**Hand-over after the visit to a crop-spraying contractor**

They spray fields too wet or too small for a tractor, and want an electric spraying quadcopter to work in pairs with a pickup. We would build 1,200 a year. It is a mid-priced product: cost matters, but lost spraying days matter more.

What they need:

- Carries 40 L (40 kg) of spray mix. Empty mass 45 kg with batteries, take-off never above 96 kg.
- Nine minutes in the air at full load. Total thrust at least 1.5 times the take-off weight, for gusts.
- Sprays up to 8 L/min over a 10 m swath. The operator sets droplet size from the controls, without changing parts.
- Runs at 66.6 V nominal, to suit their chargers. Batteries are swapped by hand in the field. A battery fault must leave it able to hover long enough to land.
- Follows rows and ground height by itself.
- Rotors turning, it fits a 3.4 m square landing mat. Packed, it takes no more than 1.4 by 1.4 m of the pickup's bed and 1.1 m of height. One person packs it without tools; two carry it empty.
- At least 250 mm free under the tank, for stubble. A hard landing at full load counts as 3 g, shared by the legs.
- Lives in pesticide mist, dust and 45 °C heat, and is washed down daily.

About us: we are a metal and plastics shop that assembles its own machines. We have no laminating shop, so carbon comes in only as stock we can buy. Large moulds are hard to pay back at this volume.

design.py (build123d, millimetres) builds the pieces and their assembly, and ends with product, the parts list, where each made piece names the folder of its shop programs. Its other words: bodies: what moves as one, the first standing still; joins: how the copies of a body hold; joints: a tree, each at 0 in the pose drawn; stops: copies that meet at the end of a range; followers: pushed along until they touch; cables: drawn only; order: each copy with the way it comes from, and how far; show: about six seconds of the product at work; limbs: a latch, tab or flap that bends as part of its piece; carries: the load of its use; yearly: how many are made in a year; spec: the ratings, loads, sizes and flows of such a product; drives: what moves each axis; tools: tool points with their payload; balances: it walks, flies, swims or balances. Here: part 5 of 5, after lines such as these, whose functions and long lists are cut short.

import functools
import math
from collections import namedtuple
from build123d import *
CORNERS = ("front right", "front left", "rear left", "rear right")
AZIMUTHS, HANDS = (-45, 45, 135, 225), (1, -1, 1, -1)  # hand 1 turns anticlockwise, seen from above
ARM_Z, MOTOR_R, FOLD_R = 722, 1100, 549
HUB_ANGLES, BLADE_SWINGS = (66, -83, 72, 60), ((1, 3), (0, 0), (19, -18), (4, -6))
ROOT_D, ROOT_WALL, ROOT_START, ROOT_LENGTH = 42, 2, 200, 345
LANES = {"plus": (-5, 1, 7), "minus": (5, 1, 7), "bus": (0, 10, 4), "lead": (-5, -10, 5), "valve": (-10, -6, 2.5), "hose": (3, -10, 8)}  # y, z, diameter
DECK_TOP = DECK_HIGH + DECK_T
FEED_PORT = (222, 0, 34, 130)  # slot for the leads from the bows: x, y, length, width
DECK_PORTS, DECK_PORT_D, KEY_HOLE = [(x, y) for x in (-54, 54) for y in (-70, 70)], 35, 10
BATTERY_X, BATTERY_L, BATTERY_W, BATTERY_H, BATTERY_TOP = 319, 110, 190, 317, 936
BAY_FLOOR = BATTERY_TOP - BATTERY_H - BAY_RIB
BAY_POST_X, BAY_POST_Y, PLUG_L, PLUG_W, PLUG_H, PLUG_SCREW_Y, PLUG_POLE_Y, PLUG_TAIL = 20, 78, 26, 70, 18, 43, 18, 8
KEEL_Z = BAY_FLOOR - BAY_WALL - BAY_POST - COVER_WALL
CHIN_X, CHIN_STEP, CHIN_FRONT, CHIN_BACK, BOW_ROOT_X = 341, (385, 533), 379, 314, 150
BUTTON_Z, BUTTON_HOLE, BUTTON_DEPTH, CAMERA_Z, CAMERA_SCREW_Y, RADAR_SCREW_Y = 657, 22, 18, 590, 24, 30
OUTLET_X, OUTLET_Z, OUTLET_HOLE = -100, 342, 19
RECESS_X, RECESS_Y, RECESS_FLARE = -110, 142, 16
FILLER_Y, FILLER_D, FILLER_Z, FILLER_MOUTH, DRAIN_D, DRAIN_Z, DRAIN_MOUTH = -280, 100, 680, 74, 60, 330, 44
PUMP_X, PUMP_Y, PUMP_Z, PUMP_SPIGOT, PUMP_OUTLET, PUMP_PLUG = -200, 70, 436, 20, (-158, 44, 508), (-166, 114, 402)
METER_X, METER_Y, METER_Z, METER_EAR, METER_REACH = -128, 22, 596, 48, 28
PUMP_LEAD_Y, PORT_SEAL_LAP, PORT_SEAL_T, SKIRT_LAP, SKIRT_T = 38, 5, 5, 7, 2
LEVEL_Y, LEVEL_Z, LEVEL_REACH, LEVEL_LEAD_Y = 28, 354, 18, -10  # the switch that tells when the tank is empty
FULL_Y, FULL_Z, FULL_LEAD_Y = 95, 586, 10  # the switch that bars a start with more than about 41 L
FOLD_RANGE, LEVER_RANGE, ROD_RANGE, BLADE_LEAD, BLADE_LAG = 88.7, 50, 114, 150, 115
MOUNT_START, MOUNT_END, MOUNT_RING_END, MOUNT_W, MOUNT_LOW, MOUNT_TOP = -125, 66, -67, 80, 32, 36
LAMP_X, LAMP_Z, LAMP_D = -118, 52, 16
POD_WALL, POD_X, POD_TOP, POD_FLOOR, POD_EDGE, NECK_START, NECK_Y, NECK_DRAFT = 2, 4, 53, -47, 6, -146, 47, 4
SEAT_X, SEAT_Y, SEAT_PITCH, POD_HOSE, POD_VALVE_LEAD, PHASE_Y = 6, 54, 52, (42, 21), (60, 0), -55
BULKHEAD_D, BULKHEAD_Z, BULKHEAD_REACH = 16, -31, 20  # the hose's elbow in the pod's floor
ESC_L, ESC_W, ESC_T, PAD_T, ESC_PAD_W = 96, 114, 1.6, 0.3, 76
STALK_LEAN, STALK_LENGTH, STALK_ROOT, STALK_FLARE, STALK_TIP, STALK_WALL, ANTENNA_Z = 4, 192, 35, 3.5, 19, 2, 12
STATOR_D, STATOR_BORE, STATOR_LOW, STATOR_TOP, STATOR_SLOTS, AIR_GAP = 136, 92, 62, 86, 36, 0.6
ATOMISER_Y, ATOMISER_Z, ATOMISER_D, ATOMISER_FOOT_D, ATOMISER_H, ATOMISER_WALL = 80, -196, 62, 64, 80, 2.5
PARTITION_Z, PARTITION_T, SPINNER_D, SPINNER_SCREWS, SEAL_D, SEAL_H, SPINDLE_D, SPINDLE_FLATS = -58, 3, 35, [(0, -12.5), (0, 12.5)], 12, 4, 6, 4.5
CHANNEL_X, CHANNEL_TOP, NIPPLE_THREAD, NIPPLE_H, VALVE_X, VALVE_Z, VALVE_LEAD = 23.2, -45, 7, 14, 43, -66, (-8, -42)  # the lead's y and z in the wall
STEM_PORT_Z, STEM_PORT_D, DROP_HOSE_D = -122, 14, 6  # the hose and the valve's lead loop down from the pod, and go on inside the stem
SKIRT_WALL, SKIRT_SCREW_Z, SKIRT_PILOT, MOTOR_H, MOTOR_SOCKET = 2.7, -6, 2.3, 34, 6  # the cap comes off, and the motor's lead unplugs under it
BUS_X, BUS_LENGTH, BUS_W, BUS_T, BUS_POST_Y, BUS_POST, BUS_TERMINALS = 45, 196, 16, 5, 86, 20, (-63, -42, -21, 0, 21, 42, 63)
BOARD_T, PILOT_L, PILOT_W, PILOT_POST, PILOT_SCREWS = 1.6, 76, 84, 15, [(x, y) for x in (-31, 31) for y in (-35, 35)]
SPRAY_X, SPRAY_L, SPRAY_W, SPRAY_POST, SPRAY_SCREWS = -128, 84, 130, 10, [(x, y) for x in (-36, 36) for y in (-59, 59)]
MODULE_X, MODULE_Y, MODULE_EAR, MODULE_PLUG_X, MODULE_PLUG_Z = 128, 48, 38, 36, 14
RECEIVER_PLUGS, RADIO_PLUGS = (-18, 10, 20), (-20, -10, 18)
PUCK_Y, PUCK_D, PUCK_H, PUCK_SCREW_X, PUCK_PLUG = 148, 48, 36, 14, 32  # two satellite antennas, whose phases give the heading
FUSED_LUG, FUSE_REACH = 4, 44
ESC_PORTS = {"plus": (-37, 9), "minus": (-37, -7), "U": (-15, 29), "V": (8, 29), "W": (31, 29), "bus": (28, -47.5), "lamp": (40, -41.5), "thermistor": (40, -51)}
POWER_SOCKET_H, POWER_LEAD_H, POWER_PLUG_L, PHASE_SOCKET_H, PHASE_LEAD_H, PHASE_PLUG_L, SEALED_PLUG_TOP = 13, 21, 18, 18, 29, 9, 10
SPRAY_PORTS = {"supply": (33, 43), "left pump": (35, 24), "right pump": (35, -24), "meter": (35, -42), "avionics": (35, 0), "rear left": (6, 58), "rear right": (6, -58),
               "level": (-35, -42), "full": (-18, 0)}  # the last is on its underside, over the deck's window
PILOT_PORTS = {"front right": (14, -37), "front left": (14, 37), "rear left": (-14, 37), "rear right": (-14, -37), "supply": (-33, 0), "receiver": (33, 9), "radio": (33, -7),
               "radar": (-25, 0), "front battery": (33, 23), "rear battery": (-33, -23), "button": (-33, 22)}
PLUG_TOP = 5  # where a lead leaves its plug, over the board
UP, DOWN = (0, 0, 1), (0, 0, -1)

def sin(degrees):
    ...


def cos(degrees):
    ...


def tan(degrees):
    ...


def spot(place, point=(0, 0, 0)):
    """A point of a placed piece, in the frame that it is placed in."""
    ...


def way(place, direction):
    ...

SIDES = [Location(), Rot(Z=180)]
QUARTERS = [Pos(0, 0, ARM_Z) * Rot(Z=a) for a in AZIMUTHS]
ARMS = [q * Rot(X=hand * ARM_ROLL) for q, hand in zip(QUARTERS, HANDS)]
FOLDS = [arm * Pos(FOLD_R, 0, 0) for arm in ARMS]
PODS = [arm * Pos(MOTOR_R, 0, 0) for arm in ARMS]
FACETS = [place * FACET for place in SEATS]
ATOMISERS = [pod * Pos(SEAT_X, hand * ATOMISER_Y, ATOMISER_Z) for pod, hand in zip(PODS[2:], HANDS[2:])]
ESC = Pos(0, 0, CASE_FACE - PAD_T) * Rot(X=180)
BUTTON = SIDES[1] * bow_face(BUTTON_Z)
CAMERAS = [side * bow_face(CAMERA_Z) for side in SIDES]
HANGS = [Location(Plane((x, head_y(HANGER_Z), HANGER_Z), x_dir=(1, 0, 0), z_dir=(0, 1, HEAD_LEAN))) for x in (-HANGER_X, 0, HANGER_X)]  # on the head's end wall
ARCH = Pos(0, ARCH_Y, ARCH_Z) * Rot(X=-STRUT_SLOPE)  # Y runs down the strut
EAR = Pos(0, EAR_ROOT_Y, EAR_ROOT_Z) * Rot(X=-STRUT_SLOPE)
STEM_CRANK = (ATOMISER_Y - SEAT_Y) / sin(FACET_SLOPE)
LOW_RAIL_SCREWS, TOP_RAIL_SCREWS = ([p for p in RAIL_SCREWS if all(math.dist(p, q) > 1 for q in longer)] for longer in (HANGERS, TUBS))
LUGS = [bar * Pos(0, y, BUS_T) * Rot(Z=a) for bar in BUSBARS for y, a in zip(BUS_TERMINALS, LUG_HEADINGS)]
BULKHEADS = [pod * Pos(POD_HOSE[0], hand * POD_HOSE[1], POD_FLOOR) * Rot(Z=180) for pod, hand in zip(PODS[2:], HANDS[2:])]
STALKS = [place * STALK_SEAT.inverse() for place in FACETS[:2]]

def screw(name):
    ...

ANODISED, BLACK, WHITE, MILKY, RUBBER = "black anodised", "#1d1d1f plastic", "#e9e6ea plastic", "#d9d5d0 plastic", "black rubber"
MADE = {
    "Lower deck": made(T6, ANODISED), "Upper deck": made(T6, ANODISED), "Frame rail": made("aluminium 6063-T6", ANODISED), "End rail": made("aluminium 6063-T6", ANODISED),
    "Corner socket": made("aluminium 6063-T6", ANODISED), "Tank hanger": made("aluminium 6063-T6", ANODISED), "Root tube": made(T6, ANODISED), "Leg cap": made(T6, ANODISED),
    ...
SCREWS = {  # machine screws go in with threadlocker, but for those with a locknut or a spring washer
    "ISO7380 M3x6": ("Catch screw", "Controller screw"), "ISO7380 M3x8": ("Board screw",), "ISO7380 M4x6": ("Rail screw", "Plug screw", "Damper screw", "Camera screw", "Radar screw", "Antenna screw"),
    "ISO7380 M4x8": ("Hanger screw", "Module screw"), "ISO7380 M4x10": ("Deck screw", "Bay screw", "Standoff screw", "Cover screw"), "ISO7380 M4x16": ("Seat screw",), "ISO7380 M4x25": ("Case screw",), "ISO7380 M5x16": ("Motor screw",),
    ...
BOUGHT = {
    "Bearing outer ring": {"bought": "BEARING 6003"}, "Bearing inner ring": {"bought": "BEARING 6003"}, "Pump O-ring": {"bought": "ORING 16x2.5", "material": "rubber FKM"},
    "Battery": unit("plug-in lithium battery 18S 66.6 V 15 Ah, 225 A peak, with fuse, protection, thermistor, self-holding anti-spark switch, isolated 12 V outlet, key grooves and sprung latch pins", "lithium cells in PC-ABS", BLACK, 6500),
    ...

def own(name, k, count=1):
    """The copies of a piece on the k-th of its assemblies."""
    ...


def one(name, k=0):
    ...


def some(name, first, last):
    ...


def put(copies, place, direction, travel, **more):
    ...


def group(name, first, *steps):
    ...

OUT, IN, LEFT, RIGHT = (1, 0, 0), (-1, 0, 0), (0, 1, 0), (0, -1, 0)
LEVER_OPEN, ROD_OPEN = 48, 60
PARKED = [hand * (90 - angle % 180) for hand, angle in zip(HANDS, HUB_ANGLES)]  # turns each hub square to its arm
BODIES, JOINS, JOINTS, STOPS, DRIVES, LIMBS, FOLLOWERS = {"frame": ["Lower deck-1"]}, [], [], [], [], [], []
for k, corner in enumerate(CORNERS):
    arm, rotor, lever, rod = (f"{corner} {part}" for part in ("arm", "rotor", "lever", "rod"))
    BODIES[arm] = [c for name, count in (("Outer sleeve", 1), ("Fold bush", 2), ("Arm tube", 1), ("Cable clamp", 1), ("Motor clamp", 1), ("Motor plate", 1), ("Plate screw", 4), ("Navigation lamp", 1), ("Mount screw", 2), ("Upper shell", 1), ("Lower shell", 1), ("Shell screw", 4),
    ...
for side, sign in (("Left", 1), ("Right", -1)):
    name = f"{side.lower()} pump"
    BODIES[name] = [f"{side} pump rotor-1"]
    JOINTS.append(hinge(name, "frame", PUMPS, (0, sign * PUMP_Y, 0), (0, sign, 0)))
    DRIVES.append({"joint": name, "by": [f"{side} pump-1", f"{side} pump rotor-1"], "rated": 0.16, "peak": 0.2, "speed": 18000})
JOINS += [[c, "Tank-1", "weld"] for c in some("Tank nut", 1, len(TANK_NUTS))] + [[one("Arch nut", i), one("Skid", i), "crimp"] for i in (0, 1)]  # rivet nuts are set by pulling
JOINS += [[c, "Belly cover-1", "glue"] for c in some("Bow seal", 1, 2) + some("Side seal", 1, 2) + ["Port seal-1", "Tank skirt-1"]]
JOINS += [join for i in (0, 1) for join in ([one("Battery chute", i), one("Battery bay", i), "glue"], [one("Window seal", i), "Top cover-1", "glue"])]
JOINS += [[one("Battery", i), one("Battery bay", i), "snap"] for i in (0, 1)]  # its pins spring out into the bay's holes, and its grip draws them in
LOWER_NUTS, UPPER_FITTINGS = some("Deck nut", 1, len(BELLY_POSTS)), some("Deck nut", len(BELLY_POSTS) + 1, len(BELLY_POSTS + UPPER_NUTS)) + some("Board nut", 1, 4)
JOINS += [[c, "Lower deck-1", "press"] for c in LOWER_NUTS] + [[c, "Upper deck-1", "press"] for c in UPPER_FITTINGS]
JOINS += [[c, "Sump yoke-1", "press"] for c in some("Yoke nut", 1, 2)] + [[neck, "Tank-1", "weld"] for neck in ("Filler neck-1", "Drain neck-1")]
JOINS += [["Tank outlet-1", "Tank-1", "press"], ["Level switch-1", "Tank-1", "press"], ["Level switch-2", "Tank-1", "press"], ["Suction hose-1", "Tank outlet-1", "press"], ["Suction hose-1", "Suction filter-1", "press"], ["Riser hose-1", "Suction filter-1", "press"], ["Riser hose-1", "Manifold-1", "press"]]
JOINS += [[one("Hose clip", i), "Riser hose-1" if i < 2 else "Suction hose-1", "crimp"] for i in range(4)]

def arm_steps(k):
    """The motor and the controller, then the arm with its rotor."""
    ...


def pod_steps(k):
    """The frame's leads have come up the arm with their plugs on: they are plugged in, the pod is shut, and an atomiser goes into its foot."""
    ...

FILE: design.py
def fold_steps(k):
    """The inner sleeve goes onto its root tube, the arm is pinned to it, and the latch follows."""
    fold = FOLDS[k]
    def fit(name, direction, travel):
        return put(one(name, k), fold, direction, travel)
    latch = group(f"latch {k + 1}", one("Latch lever", k), fit("Cross pin", LEFT, 35), fit("Cross pin clip", IN, 16),
                  fit("Latch rod", OUT, 45), *[put(spring, fold, IN, 14) for spring in own("Rod spring", k, 2)], fit("Rod nut", IN, 14))
    return [put(one("Socket collar", k), QUARTERS[k], OUT, 300), put(one("Socket boot", k), QUARTERS[k], OUT, 200), put(one("Tube bush", 2 * k), fold, IN, 25),
            put(one("Tube bush", 2 * k + 1), fold, OUT, 12), fit("Inner sleeve", OUT, 95), fit("Inner pin", UP, 15), put(own("Sleeve screw", k, 4)[:2], fold, RIGHT, 32),
            fit("Lever catch", UP, 10), fit("Catch screw", UP, 20)], [
        arm_steps(k), put(f"@arm {k + 1}", fold, OUT, 25), fit("Fold pin", RIGHT, 45), fit("Fold washer", LEFT, 15), fit("Fold nut", LEFT, 15), latch, put(f"@latch {k + 1}", fold, UP, 25), fit("Eye pin", LEFT, 25),
        put(one("Lever pin", 2 * k), fold, LEFT, 12), put(one("Lever pin", 2 * k + 1), fold, RIGHT, 12), *pod_steps(k)]


LOW_SCREWS = len(LOW_RAIL_SCREWS)
ORDER = [{"put": ["Lower deck-1"]}, put(LOWER_NUTS, None, UP, 10), put(some("Edge trim", 1, 2), None, DOWN, 10)]
for k in range(4):
    ORDER += [group(f"corner {k + 1}", one("Corner socket", k), put(one("Root tube", k), QUARTERS[k], OUT, 160), put(one("Locating pin", k), None, UP, 40),
                    put(own("Deck dowel", k, 4)[:2], None, DOWN, 12), put(own("Deck dowel", k, 4)[2:], None, UP, 12), *fold_steps(k)[0]),
              put(f"@corner {k + 1}", None, UP, 15), put(own("Socket screw", k, 4), None, DOWN, 15)]
ORDER += [put(some("Frame rail", 1, 8) + some("End rail", 1, 2), None, UP, 110), *[put(own("Rail grommet", i, 2), side, OUT, 22) for i, side in enumerate(SIDES)],
          put(some("Deck standoff", 1, 2), None, UP, 110), put(some("Tank hanger", 1, 2), None, DOWN, 10),
          put(some("Rail screw", 1, LOW_SCREWS) + some("Hanger screw", 1, 6) + some("Deck screw", 1, 2), None, DOWN, 15),
          put(some("Insulator", 1, 4), None, UP, 110), put(some("Insulator screw", 1, 4), None, DOWN, 12),
          put(some("Busbar", 1, 2), None, UP, 90), put(some("Busbar screw", 1, 4), None, UP, 90), put(some("Cable lug", 1, 13) + ["Fused lug-1"], None, UP, 90), put(some("Terminal screw", 1, 14), None, UP, 90),
          group("upper deck", "Upper deck-1", put(UPPER_FITTINGS + some("Deck grommet", 1, 4) + some("Edge trim", 3, 4), None, DOWN, 10),
                put(some("Satellite antenna", 1, 2), None, UP, 10), put(some("Antenna screw", 1, 4), None, DOWN, 10)), put("@upper deck", None, UP, 20),
          put(some("Socket screw", 17, 32) + some("Deck screw", 3, 4) + some("Rail screw", LOW_SCREWS + 1, LOW_SCREWS + len(TOP_RAIL_SCREWS)), None, UP, 15),
          put(some("Battery bay", 1, 2), None, UP, 170), put(some("Battery plug", 1, 2), None, UP, 180), put(some("Plug screw", 1, 4), None, DOWN, 10),
          put(some("Bow standoff", 1, 4) + some("Belly standoff", 1, 4), None, DOWN, 10), put(some("Standoff screw", 1, 4), None, UP, 180),
          put(some("Battery chute", 1, 2), None, UP, 10), put(some("Bay screw", 1, 8), None, UP, 110),
          group("belly", "Belly cover-1", *[step for i in (0, 1) for step in (
              put(one("Camera", i), CAMERAS[i], UP, 10), put(own("Camera screw", i, 2), CAMERAS[i], DOWN, 10),
              put(one("Bow seal", i), None, UP, 12), put(one("Side seal", i), None, UP, 12))], put("Radar-1", None, DOWN, 10), put(some("Radar screw", 1, 2), None, UP, 10),
                put(["Port seal-1", "Tank skirt-1"], None, UP, 10), put("Power button-1", BUTTON, UP, 30), put("Button nut-1", BUTTON, DOWN, 30)),
          put("@belly", None, DOWN, 180), put(some("Cover screw", 5, 12), None, DOWN, 12),
          *[step for i, side in enumerate(SIDES) for step in (group(f"skid {i + 1}", one("Skid", i), put(one("Arch nut", i), side * ARCH, UP, 22)), put(f"@skid {i + 1}", None, DOWN, 40))],
          put(some("Leg cap", 1, 4), None, DOWN, 20), put(some("Leg screw", 1, 16), None, DOWN, 20),
          group("tank", "Tank-1", *[put(own(name, i, 3), side * HANGS[0], UP, 22) for name in ("Tank nut", "Tank shim") for i, side in enumerate(SIDES)],
                put(some("Tank nut", 7, 12) + ["Tank outlet-1", "Level switch-1", "Level switch-2"], None, IN, 22), put(some("Tank nut", 13, 14), None, DOWN, 22),
                group("pumps", "Manifold-1", *[step for i, (side, to) in enumerate((("Left", LEFT), ("Right", RIGHT))) for step in (
                    {"group": f"{side} pump", "steps": [{"put": [f"{side} pump-1", f"{side} pump rotor-1"]}, put(one("Pump O-ring", i), None, -Vector(to), 12)]}, put(f"@{side} pump", None, to, 20))],
                    put("Riser hose-1", None, DOWN, 22), put("Hose clip-2", None, DOWN, 70), put("Hose clip-1", None, DOWN, 20), put("Suction filter-1", None, DOWN, 22), put("Suction hose-1", None, OUT, 22),
                    put("Hose clip-3", None, OUT, 50), put("Hose clip-4", None, OUT, 15)),
                put("@pumps", None, IN, 100), put("Flow meter-1", None, IN, 90), put(some("Pump screw", 1, 6), None, IN, 100), put("Filler neck-1", None, UP, 10), put("Drain neck-1", None, DOWN, 20),
                put("Strainer-1", None, UP, 55), put("Filler gasket-1", None, UP, 10),
                group("filler cap", "Filler cap-1", put("Breather-1", None, UP, 10)), put("@filler cap", None, UP, 20)),
          {"put": ["@tank"], "path": [[0, 0, -36], [0, -760, 0]]},
          *[{"put": own("Tank screw", i, 3), "path": [way(side * HANGS[0], (0, 0, 16.3)), way(side, (0, 30, -1))]} for i, side in enumerate(SIDES)],
          group("yoke", "Sump yoke-1", *[put(one("Yoke nut", i), side * EAR, UP, 10) for i, side in enumerate(SIDES)]),
          put("@yoke", None, DOWN, 40), put(some("Sump screw", 1, 2), None, DOWN, 15), put("Drain gasket-1", None, DOWN, 10), put("Drain cap-1", None, DOWN, 20),
          *[step for i, side in enumerate(SIDES) for step in (put(one("Strut", i), None, OUT, 60), put(one("Strut washer", 2 * i), side * EAR, DOWN, 10), put(one("Yoke screw", i), side * EAR, DOWN, 15),
                                                              put(one("Strut washer", 2 * i + 1), side * ARCH, UP, 10), put(one("Arch screw", i), side * ARCH, UP, 25))],
          put(some("Damper", 1, 4) + some("Board standoff", 1, 4) + some("Top standoff", 1, 4) + ["Satellite receiver-1", "Radio-1"], None, UP, 12), put(["Flight controller-1", "Spray board-1"], None, UP, 12),
          put(some("Damper screw", 1, 4) + some("Board screw", 1, 4) + some("Module screw", 1, 4), None, UP, 12), put("Top cover-1", None, UP, 175), put(some("Cover screw", 1, 4) + some("Window seal", 1, 2), None, UP, 12),
          *[step for i, side in enumerate(SIDES) for step in (put(one("Handle", i), side, OUT, 20), put(own("Handle screw", i, 2), side, OUT, 100))],
          *[step for k in range(4) for step in fold_steps(k)[1]], put(some("Battery", 1, 2), None, UP, 260)]


def cable(d, finish, *runs):
    """A cable through runs of (body, place, corners); it takes each corner at 3.4 diameters' radius."""
    corners = [(body, Vector(spot(place, corner))) for body, place, points in runs for corner in points]
    ways = [(b - a).normalized() for (_, a), (_, b) in zip(corners, corners[1:])]
    through = [(*corners[0], ways[0])]
    for (body, corner), before, after in zip(corners[1:], ways, ways[1:]):
        reach = 3.4 * d * tan(before.get_angle(after) / 2)
        through += [(body, corner - before * reach, before), (body, corner + after * reach, after)] if reach > 0.5 else [(body, corner, after)]
    return {"d": d, "finish": finish, "through": [[body, tuple(point), tuple(heading)] for body, point, heading in through + [(*corners[-1], ways[-1])]]}


def inboard(*corners, place=Location()):
    return "frame", place, corners


def lane(k, name):
    y, z, _ = LANES[name]
    return y if name in ("plus", "minus") else y * HANDS[k], z


def along_arm(k, name):
    """Slack between the decks, which the fold draws out: a turn in a power lead, a bight in a thin one. Then a lane through the root tube, across the fold and up the arm tube."""
    y, z = lane(k, name)
    turn, bight = [(178, 3.6 * y, -20), (178, 3 * y, 39), (118, 2 * y, 39), (118, y, -17)], [(122, y, -44), (165, y, -44), (165, y, z)]
    slack = {"plus": turn, "minus": turn, "hose": []}.get(name, bight)  # the hose comes in a wide bow of its own
    return [inboard(*slack, (ROOT_START - 6, y, z), (FOLD_R - 14, y, z), place=ARMS[k]), (f"{CORNERS[k]} arm", ARMS[k], [(FOLD_R + 14, y, z), (MOTOR_R + MOUNT_RING_END - 20, y, z)])]


def in_pod(k, *corners):
    return f"{CORNERS[k]} arm", PODS[k], corners


def from_lug(bar, terminal, over):
    """Out of a lug's barrel; over lifts the cable across the other busbar."""
    barrel = FUSE_REACH if (bar, terminal) == (0, FUSED_LUG) else 24
    return inboard((barrel, 0, 4.5), (barrel + 12, 0, 4.5), *[(barrel / 3 + 60, 0, 30)] * over, place=LUGS[bar * len(BUS_TERMINALS) + terminal])


def esc_port(name, depth=0):
    return spot(ESC, (*ESC_PORTS[name], ESC_T + depth))


def spray_port(name, z=DECK_TOP + SPRAY_POST + BOARD_T + PLUG_TOP):
    return SPRAY_X + SPRAY_PORTS[name][0], SPRAY_PORTS[name][1], z


def pilot_port(name, z=DECK_TOP + PILOT_POST + BOARD_T + PLUG_TOP / 2):
    return *PILOT_PORTS[name], z


def riser(port, dx, dy, *heights):
    """Up or down through one of the upper deck's ports."""
    x, y = (math.copysign(v, side) for v, side in zip(DECK_PORTS[0], port))
    return [(x + dx, y + dy, z) for z in heights]


SOCKET_X, SOCKET_Z = MODULE_X - MODULE_PLUG_X, DECK_TOP + MODULE_PLUG_Z
DIVE_X, UNDER_CANS = MOUNT_RING_END - 13, -21  # where the leads turn down in the tube's mouth, to pass under the controller
RED, HOSE, HIGH, UNDER_BAY, POLE_Z = "red rubber", "clear", 836, 568, BAY_FLOOR - PLUG_TAIL
CABLES = []

for k, (corner, hand, terminal) in enumerate(zip(CORNERS, HANDS, (0, 6, 5, 1))):
    port, side = (cos(AZIMUTHS[k]), sin(AZIMUTHS[k])), math.copysign(1, sin(AZIMUTHS[k]))
    for bar, (pole, finish) in enumerate((("plus", RED), ("minus", RUBBER))):
        x, y, z = esc_port(pole, POWER_LEAD_H)
        CABLES.append(cable(7, finish, from_lug(bar, terminal, bar != (k > 1)), *along_arm(k, pole), in_pod(k, (x - 19, y, z), (x - POWER_PLUG_L / 2, y, z))))
    x, y, z = esc_port("bus", SEALED_PLUG_TOP)
    CABLES.append(cable(4, RUBBER, inboard(pilot_port(corner), pilot_port(corner, 820), *riser(port, 0, 0, 820, 745)), *along_arm(k, "bus"),
                        in_pod(k, (DIVE_X + 4, *lane(k, "bus")), (-56, 16, -10), (-30, 24, UNDER_CANS), (x, y, UNDER_CANS), (x, y, z))))
    x, y, z = esc_port("lamp", SEALED_PLUG_TOP)
    CABLES.append(cable(2, RUBBER, in_pod(k, (x, y, z), (x, y, -10), (58, 50, -10), (58, 50, 41), (-40, 43, 41), (-52, 8, 41), (-76, 8, 41), (-96, 8, LAMP_Z), (LAMP_X + LAMP_D / 2, 8, LAMP_Z))))
    x, y, z = esc_port("thermistor", SEALED_PLUG_TOP)
    CABLES.append(cable(2, RUBBER, in_pod(k, (x, y, z), (x, y, UNDER_CANS), (44, -65, UNDER_CANS), (44, -65, 20), (13, PHASE_Y, 42), (13, PHASE_Y, STATOR_LOW - 5))))
    for phase, slot in zip("UVW", (-9, 0, 9)):
        x, y, z = esc_port(phase, PHASE_LEAD_H)
        CABLES.append(cable(4.5, RUBBER, in_pod(k, (x, y - PHASE_PLUG_L, z), (x, -68, z), (x, -68, 16), (slot, PHASE_Y, 42), (slot, PHASE_Y, STATOR_LOW - 5))))
    to_seat = [(DIVE_X, *lane(k, "lead")), (-53, -5 * hand, -24), (-38, 0, -24), (-16, 8 * hand, -24), (2, 25 * hand, -30)]
    through_seat = f"{corner} arm", FACETS[k], [(0, 0, 11)]
    if k < 2:
        CABLES.append(cable(3, RUBBER, inboard((MODULE_X + 20 * side, -MODULE_Y, DECK_TOP + 24), (MODULE_X + 20 * side, -MODULE_Y, HIGH - 8), *riser(port, 9, 0, HIGH - 8, 745)), *along_arm(k, "lead"),
                            in_pod(k, *to_seat), through_seat, (f"{corner} arm", STALKS[k], [(0, 0, -ANTENNA_Z)])))
        continue
    j, elbow, (lead_y, lead_z) = k - 2, (POD_HOSE[0], hand * POD_HOSE[1]), VALVE_LEAD
    def in_atomiser(*corners):
        return f"{corner} arm", ATOMISERS[j], corners
    def by_stem(*corners):
        return in_pod(k, *[(SEAT_X + x, hand * (ATOMISER_Y + y), z) for x, y, z in corners])
    CABLES.append(cable(5, RUBBER, inboard(spray_port(corner), spray_port(corner, 822), *riser(port, -8, 9 * side, 822, 745)), *along_arm(k, "lead"), in_pod(k, *to_seat),
                        (f"{corner} arm", FACETS[k], [(0, 0, 9), (0, 0, -9), (-7 * hand, 0, -23), (-7 * hand, 0, -STEM_CRANK)]),
                        by_stem((-7, 0, ATOMISER_Z + 4), (0, 0, ATOMISER_Z - 12), (0, 0, ATOMISER_Z + PARTITION_Z + MOTOR_H + MOTOR_SOCKET))))
    CABLES.append(cable(2.5, RUBBER, inboard(spray_port(corner), spray_port(corner, 814), *riser(port, -10, 2 * side, 814, 745)), *along_arm(k, "valve"),
                        in_pod(k, (DIVE_X, *lane(k, "valve")), (-46, -8 * hand, -34), (-18, -6 * hand, -36), (36, 0, -34), (*POD_VALVE_LEAD, -34), (*POD_VALVE_LEAD, -53), (56, 30 * hand, -60)),
                        by_stem((30, -44, -100), (4.5, -28, STEM_PORT_Z + 4), (4.5, -8, STEM_PORT_Z - 1), (7, -4, STEM_PORT_Z - 14)),
                        in_atomiser((7, -5, 40), (7, -5, -2), (18, lead_y, -14), (18, lead_y, lead_z), (36, lead_y, lead_z), (VALVE_X + 6, 0, lead_z), (VALVE_X + 6, 0, VALVE_Z + 12))))
    CABLES.append(cable(8, HOSE, inboard((METER_X, side * METER_Y, METER_Z + METER_REACH), (METER_X, side * METER_Y, 716), (-66, 30 * side, 716), (-80, 80 * side, 714)), *along_arm(k, "hose"),
                        in_pod(k, (DIVE_X + 2, *lane(k, "hose")), (-40, 3 * hand, BULKHEAD_Z), (-20, 3 * hand, BULKHEAD_Z), (8, elbow[1], BULKHEAD_Z)),
                        (f"{corner} arm", BULKHEADS[j], [(BULKHEAD_REACH - 12, 0, BULKHEAD_Z - POD_FLOOR)])))
    CABLES.append(cable(DROP_HOSE_D, HOSE, in_pod(k, (*elbow, POD_FLOOR - 2), (*elbow, -84)), by_stem((0, -34, STEM_PORT_Z + 13), (0, 0, STEM_PORT_Z - 7)),
                        in_atomiser((0, 0, -4), (CHANNEL_X, 0, -21), (CHANNEL_X, 0, CHANNEL_TOP + 3))))
    x, y, z = PUMP_OUTLET
    CABLES.append(cable(8, HOSE, inboard((x, side * y, z), (x, side * y, z + 16), (METER_X, side * METER_Y, METER_Z - METER_REACH - 16), (METER_X, side * METER_Y, METER_Z - METER_REACH))))
    x, y, z = PUMP_PLUG
    name = corner.split()[1] + " pump"
    CABLES.append(cable(4, RUBBER, inboard((x, side * y, z), (x, side * (y + 20), z), (x, side * (y + 38), z + 30), (x, side * (y + 26), z + 70), (-170, 76 * side, 530),
                                           (-146, 64 * side, 590), (METER_X, side * PUMP_LEAD_Y, 634), (METER_X, side * PUMP_LEAD_Y, 686), *riser(port, 0, -10 * side, 745, 826), spray_port(name, 826), spray_port(name))))
for i, (end, place) in enumerate(zip(("front", "rear"), SIDES)):
    feed, sign = FEED_PORT[0], 1 - 2 * i
    for bar, finish in enumerate((RED, RUBBER)):
        y = 1 - 2 * bar
        CABLES.append(cable(9, finish, from_lug(bar, 2 + i, bar != i), inboard((150, 22 * y, ARM_Z), (feed + 6, 22 * y, ARM_Z), (feed + 6, 22 * y, UNDER_BAY), (BATTERY_X, PLUG_POLE_Y * y, UNDER_BAY),
                                                                               (BATTERY_X, PLUG_POLE_Y * y, POLE_Z), place=place)))
    CABLES.append(cable(4, RUBBER, inboard((BATTERY_X, 0, POLE_Z), (BATTERY_X, 0, 586), (feed + 6, 0, 586), (feed + 6, 0, HIGH + 12), place=place),
                        inboard(pilot_port(f"{end} battery", HIGH + 12), pilot_port(f"{end} battery"))))
    y = MODULE_Y + RECEIVER_PLUGS[2 - i]
    CABLES.append(cable(3, RUBBER, inboard((PUCK_PLUG, sign * PUCK_Y, DECK_TOP + 8), (PUCK_PLUG + 14, sign * PUCK_Y, DECK_TOP + 8), (SOCKET_X - 14, sign * 112, SOCKET_Z + 8 * i),
                                           *[(SOCKET_X - 24, -30, SOCKET_Z + 8), (SOCKET_X - 24, y - 24, SOCKET_Z + 8)] * i, (SOCKET_X - 14 - 10 * i, y, SOCKET_Z), (SOCKET_X, y, SOCKET_Z))))
    y = RADIO_PLUGS[1 - i] - MODULE_Y
    CABLES.append(cable(4, RUBBER, inboard((0, 0, -PLUG_TAIL), (0, 0, -22), place=CAMERAS[i]), inboard((370, -50 * sign, 590), (feed, -50 * sign, 590), (feed, -50 * sign, HIGH + 4), place=place),
                        inboard((SOCKET_X - 16, y, HIGH + 4), (SOCKET_X - 16, y, SOCKET_Z), (SOCKET_X, y, SOCKET_Z))))
for bar, finish in enumerate((RED, RUBBER)):
    x, y, z = spray_port("supply")
    y += 2 - 4 * bar
    CABLES.append(cable(3, finish, from_lug(bar, FUSED_LUG, bar == 0), inboard(*([] if bar == 0 else [(-96, 40, 716)]), *riser((-1, 1), 10, 4 - 8 * bar, 740, 812), (x, y, 812), (x, y, z))))
CABLES += [cable(4, RUBBER, inboard(pilot_port(name), pilot_port(name, 818), (SOCKET_X - 16, y, 818), (SOCKET_X - 16, y, SOCKET_Z), (SOCKET_X, y, SOCKET_Z)))
           for name, y in (("receiver", MODULE_Y + RECEIVER_PLUGS[0]), ("radio", RADIO_PLUGS[2] - MODULE_Y))]
CABLES += [
    cable(4, RUBBER, inboard((-CHIN_X, 0, KEEL_Z + PLUG_TAIL), (-CHIN_X, 0, 540), (-320, 50, 580), (-FEED_PORT[0], 50, 594), (-FEED_PORT[0], 50, HIGH), pilot_port("radar", HIGH), pilot_port("radar"))),
    cable(5, RUBBER, inboard(spray_port("avionics"), spray_port("avionics", 816), pilot_port("supply", 816), pilot_port("supply"))),
    cable(4, RUBBER, inboard((METER_X, 0, METER_Z + METER_REACH), (METER_X, 0, 690), *riser((-1, -1), 10, 0, 750, 814), spray_port("meter", 814), spray_port("meter"))),
    cable(3, RUBBER, inboard((0, 0, -BUTTON_DEPTH), (0, 0, -BUTTON_DEPTH - 14), place=BUTTON),
          inboard((-390, -34, 596), (-FEED_PORT[0], -36, 596), (-FEED_PORT[0], -36, 830), pilot_port("button", 830), pilot_port("button"))),
    cable(3, RUBBER, inboard((OUTLET_X - LEVEL_REACH, LEVEL_Y, LEVEL_Z), (-140, LEVEL_Y, LEVEL_Z), (-140, 14, 400), (-144, LEVEL_LEAD_Y, 500), (-154, LEVEL_LEAD_Y, 560), (-154, LEVEL_LEAD_Y, 614),
                             (METER_X, LEVEL_LEAD_Y, 636), (METER_X, LEVEL_LEAD_Y, 686), *riser((-1, -1), 7, -9, 745, 808), spray_port("level", 808), spray_port("level"))),
    cable(3, RUBBER, inboard((RECESS_X - LEVEL_REACH, FULL_Y, FULL_Z), (-154, FULL_Y, FULL_Z), (-154, FULL_LEAD_Y, 614), (METER_X, FULL_LEAD_Y, 636), (METER_X, FULL_LEAD_Y, 680),
                             spray_port("full", 712), spray_port("full", DECK_TOP + SPRAY_POST - PLUG_TOP)))]

SPIN, UNLATCH, LIFT, STOW, FOLD, SPRAY = 1800, {}, {}, {}, {}, {"left pump": 2880, "right pump": 2880, "rear left disc": 3600, "rear right disc": 3600}
for k, corner in enumerate(CORNERS):
    UNLATCH[f"{corner} lever"], LIFT[f"{corner} rod"] = LEVER_OPEN, ROD_OPEN
    square = HUB_ANGLES[k] + HANDS[k] * PARKED[k]
    STOW |= {f"{corner} rotor": SPIN + PARKED[k], **{f"{corner} blade {i + 1}": (-square - 180 * i) % 360 - 180 - BLADE_SWINGS[k][i] for i in (0, 1)}}
    FOLD[f"{corner} arm"], SPRAY[f"{corner} rotor"] = FOLD_RANGE, SPIN

product = {
    "name": "Agricultural spraying quadcopter",
    "yearly": 1200,
    "pieces": {**{name: {"folder": name.lower().replace(" ", "_"), **piece} for name, piece in MADE.items()}, **{name: screw(size) for size, names in SCREWS.items() for name in names}, **BOUGHT},
    "bodies": BODIES, "joins": JOINS, "joints": JOINTS, "stops": STOPS, "drives": DRIVES,
    "limbs": LIMBS, "followers": FOLLOWERS,
    "tools": [{"on": "Tank-1", "at": [0, 0, 520], "payload_kg": 40}],
    "carries": [{"on": ["Tank-1"], "newtons": 400}],
    "balances": True,
    # 66.6 V, 170 A in hover at 96 kg and 400 A at peak: two batteries, each with its own fuse, protection and switch -> 16 mm2 leads -> busbars
    #   4 rotor motors, 110 A peak: busbars -> 10 mm2 pair in each arm -> keyed plug -> potted motor controller -> three plugged phase leads; it reads position from the phases, and its own and the motor's heat, and feeds its lamp
    #   spray board, 6.5 A: busbars -> 15 A fuse on the plus bar -> 1.5 mm2 pair
    #   2 pumps, 1.1 A, and 2 atomiser motors, 1.8 A, each with its own driver: a fused output and a speed signal of the spray board, one lead each
    # 12 V, three converters of 1 A on the spray board: 2 spray valves (a switched output each), the flow meter (two pulse inputs) and two level switches (an input each; the upper one, when wet, bars the start); the radar; the radio, which feeds 2 cameras
    # 12 V, 0.5 A, from each battery's isolated outlet through its signal lead -> a 5 V converter each on the flight controller, either of which carries it and the satellite receiver
    # Two CAN buses from the flight controller: to 4 motor controllers (a lead in each arm, isolated at the controller), and to spray board, batteries, radar and receiver
    # Coaxial leads: from the radio up each front arm to its antenna, and from the receiver to both satellite antennas
    # Stop: the tail button, held for 2 s, switches both batteries off through their signal leads, and so cuts every drive; they hold themselves on, so a broken lead cuts nothing
    "cables": CABLES,
    "order": ORDER,
    "show": [{"move": SPRAY, "seconds": 3.2, "steady": True}, {"move": UNLATCH | STOW, "seconds": 1.2}, {"move": LIFT, "seconds": 0.4}, {"move": FOLD, "seconds": 1.5}],
    "spec": {
        "grams": 45000, "volts": 66.6, "watts": 11500, "run_hours": 0.15,
        "loads": [{"on": one("Hub plate", k), "newtons": 400, "way": way(PODS[k], UP)} for k in range(4)],  # peak thrust
        "flows": [{"of": "water", "bar": 0.04, "in": [0, FILLER_Y, FILLER_Z - 10], "out": [PUMP_OUTLET[0], side * PUMP_OUTLET[1], PUMP_OUTLET[2] - 2], "bore": 5} for side in (1, -1)],
    },
}
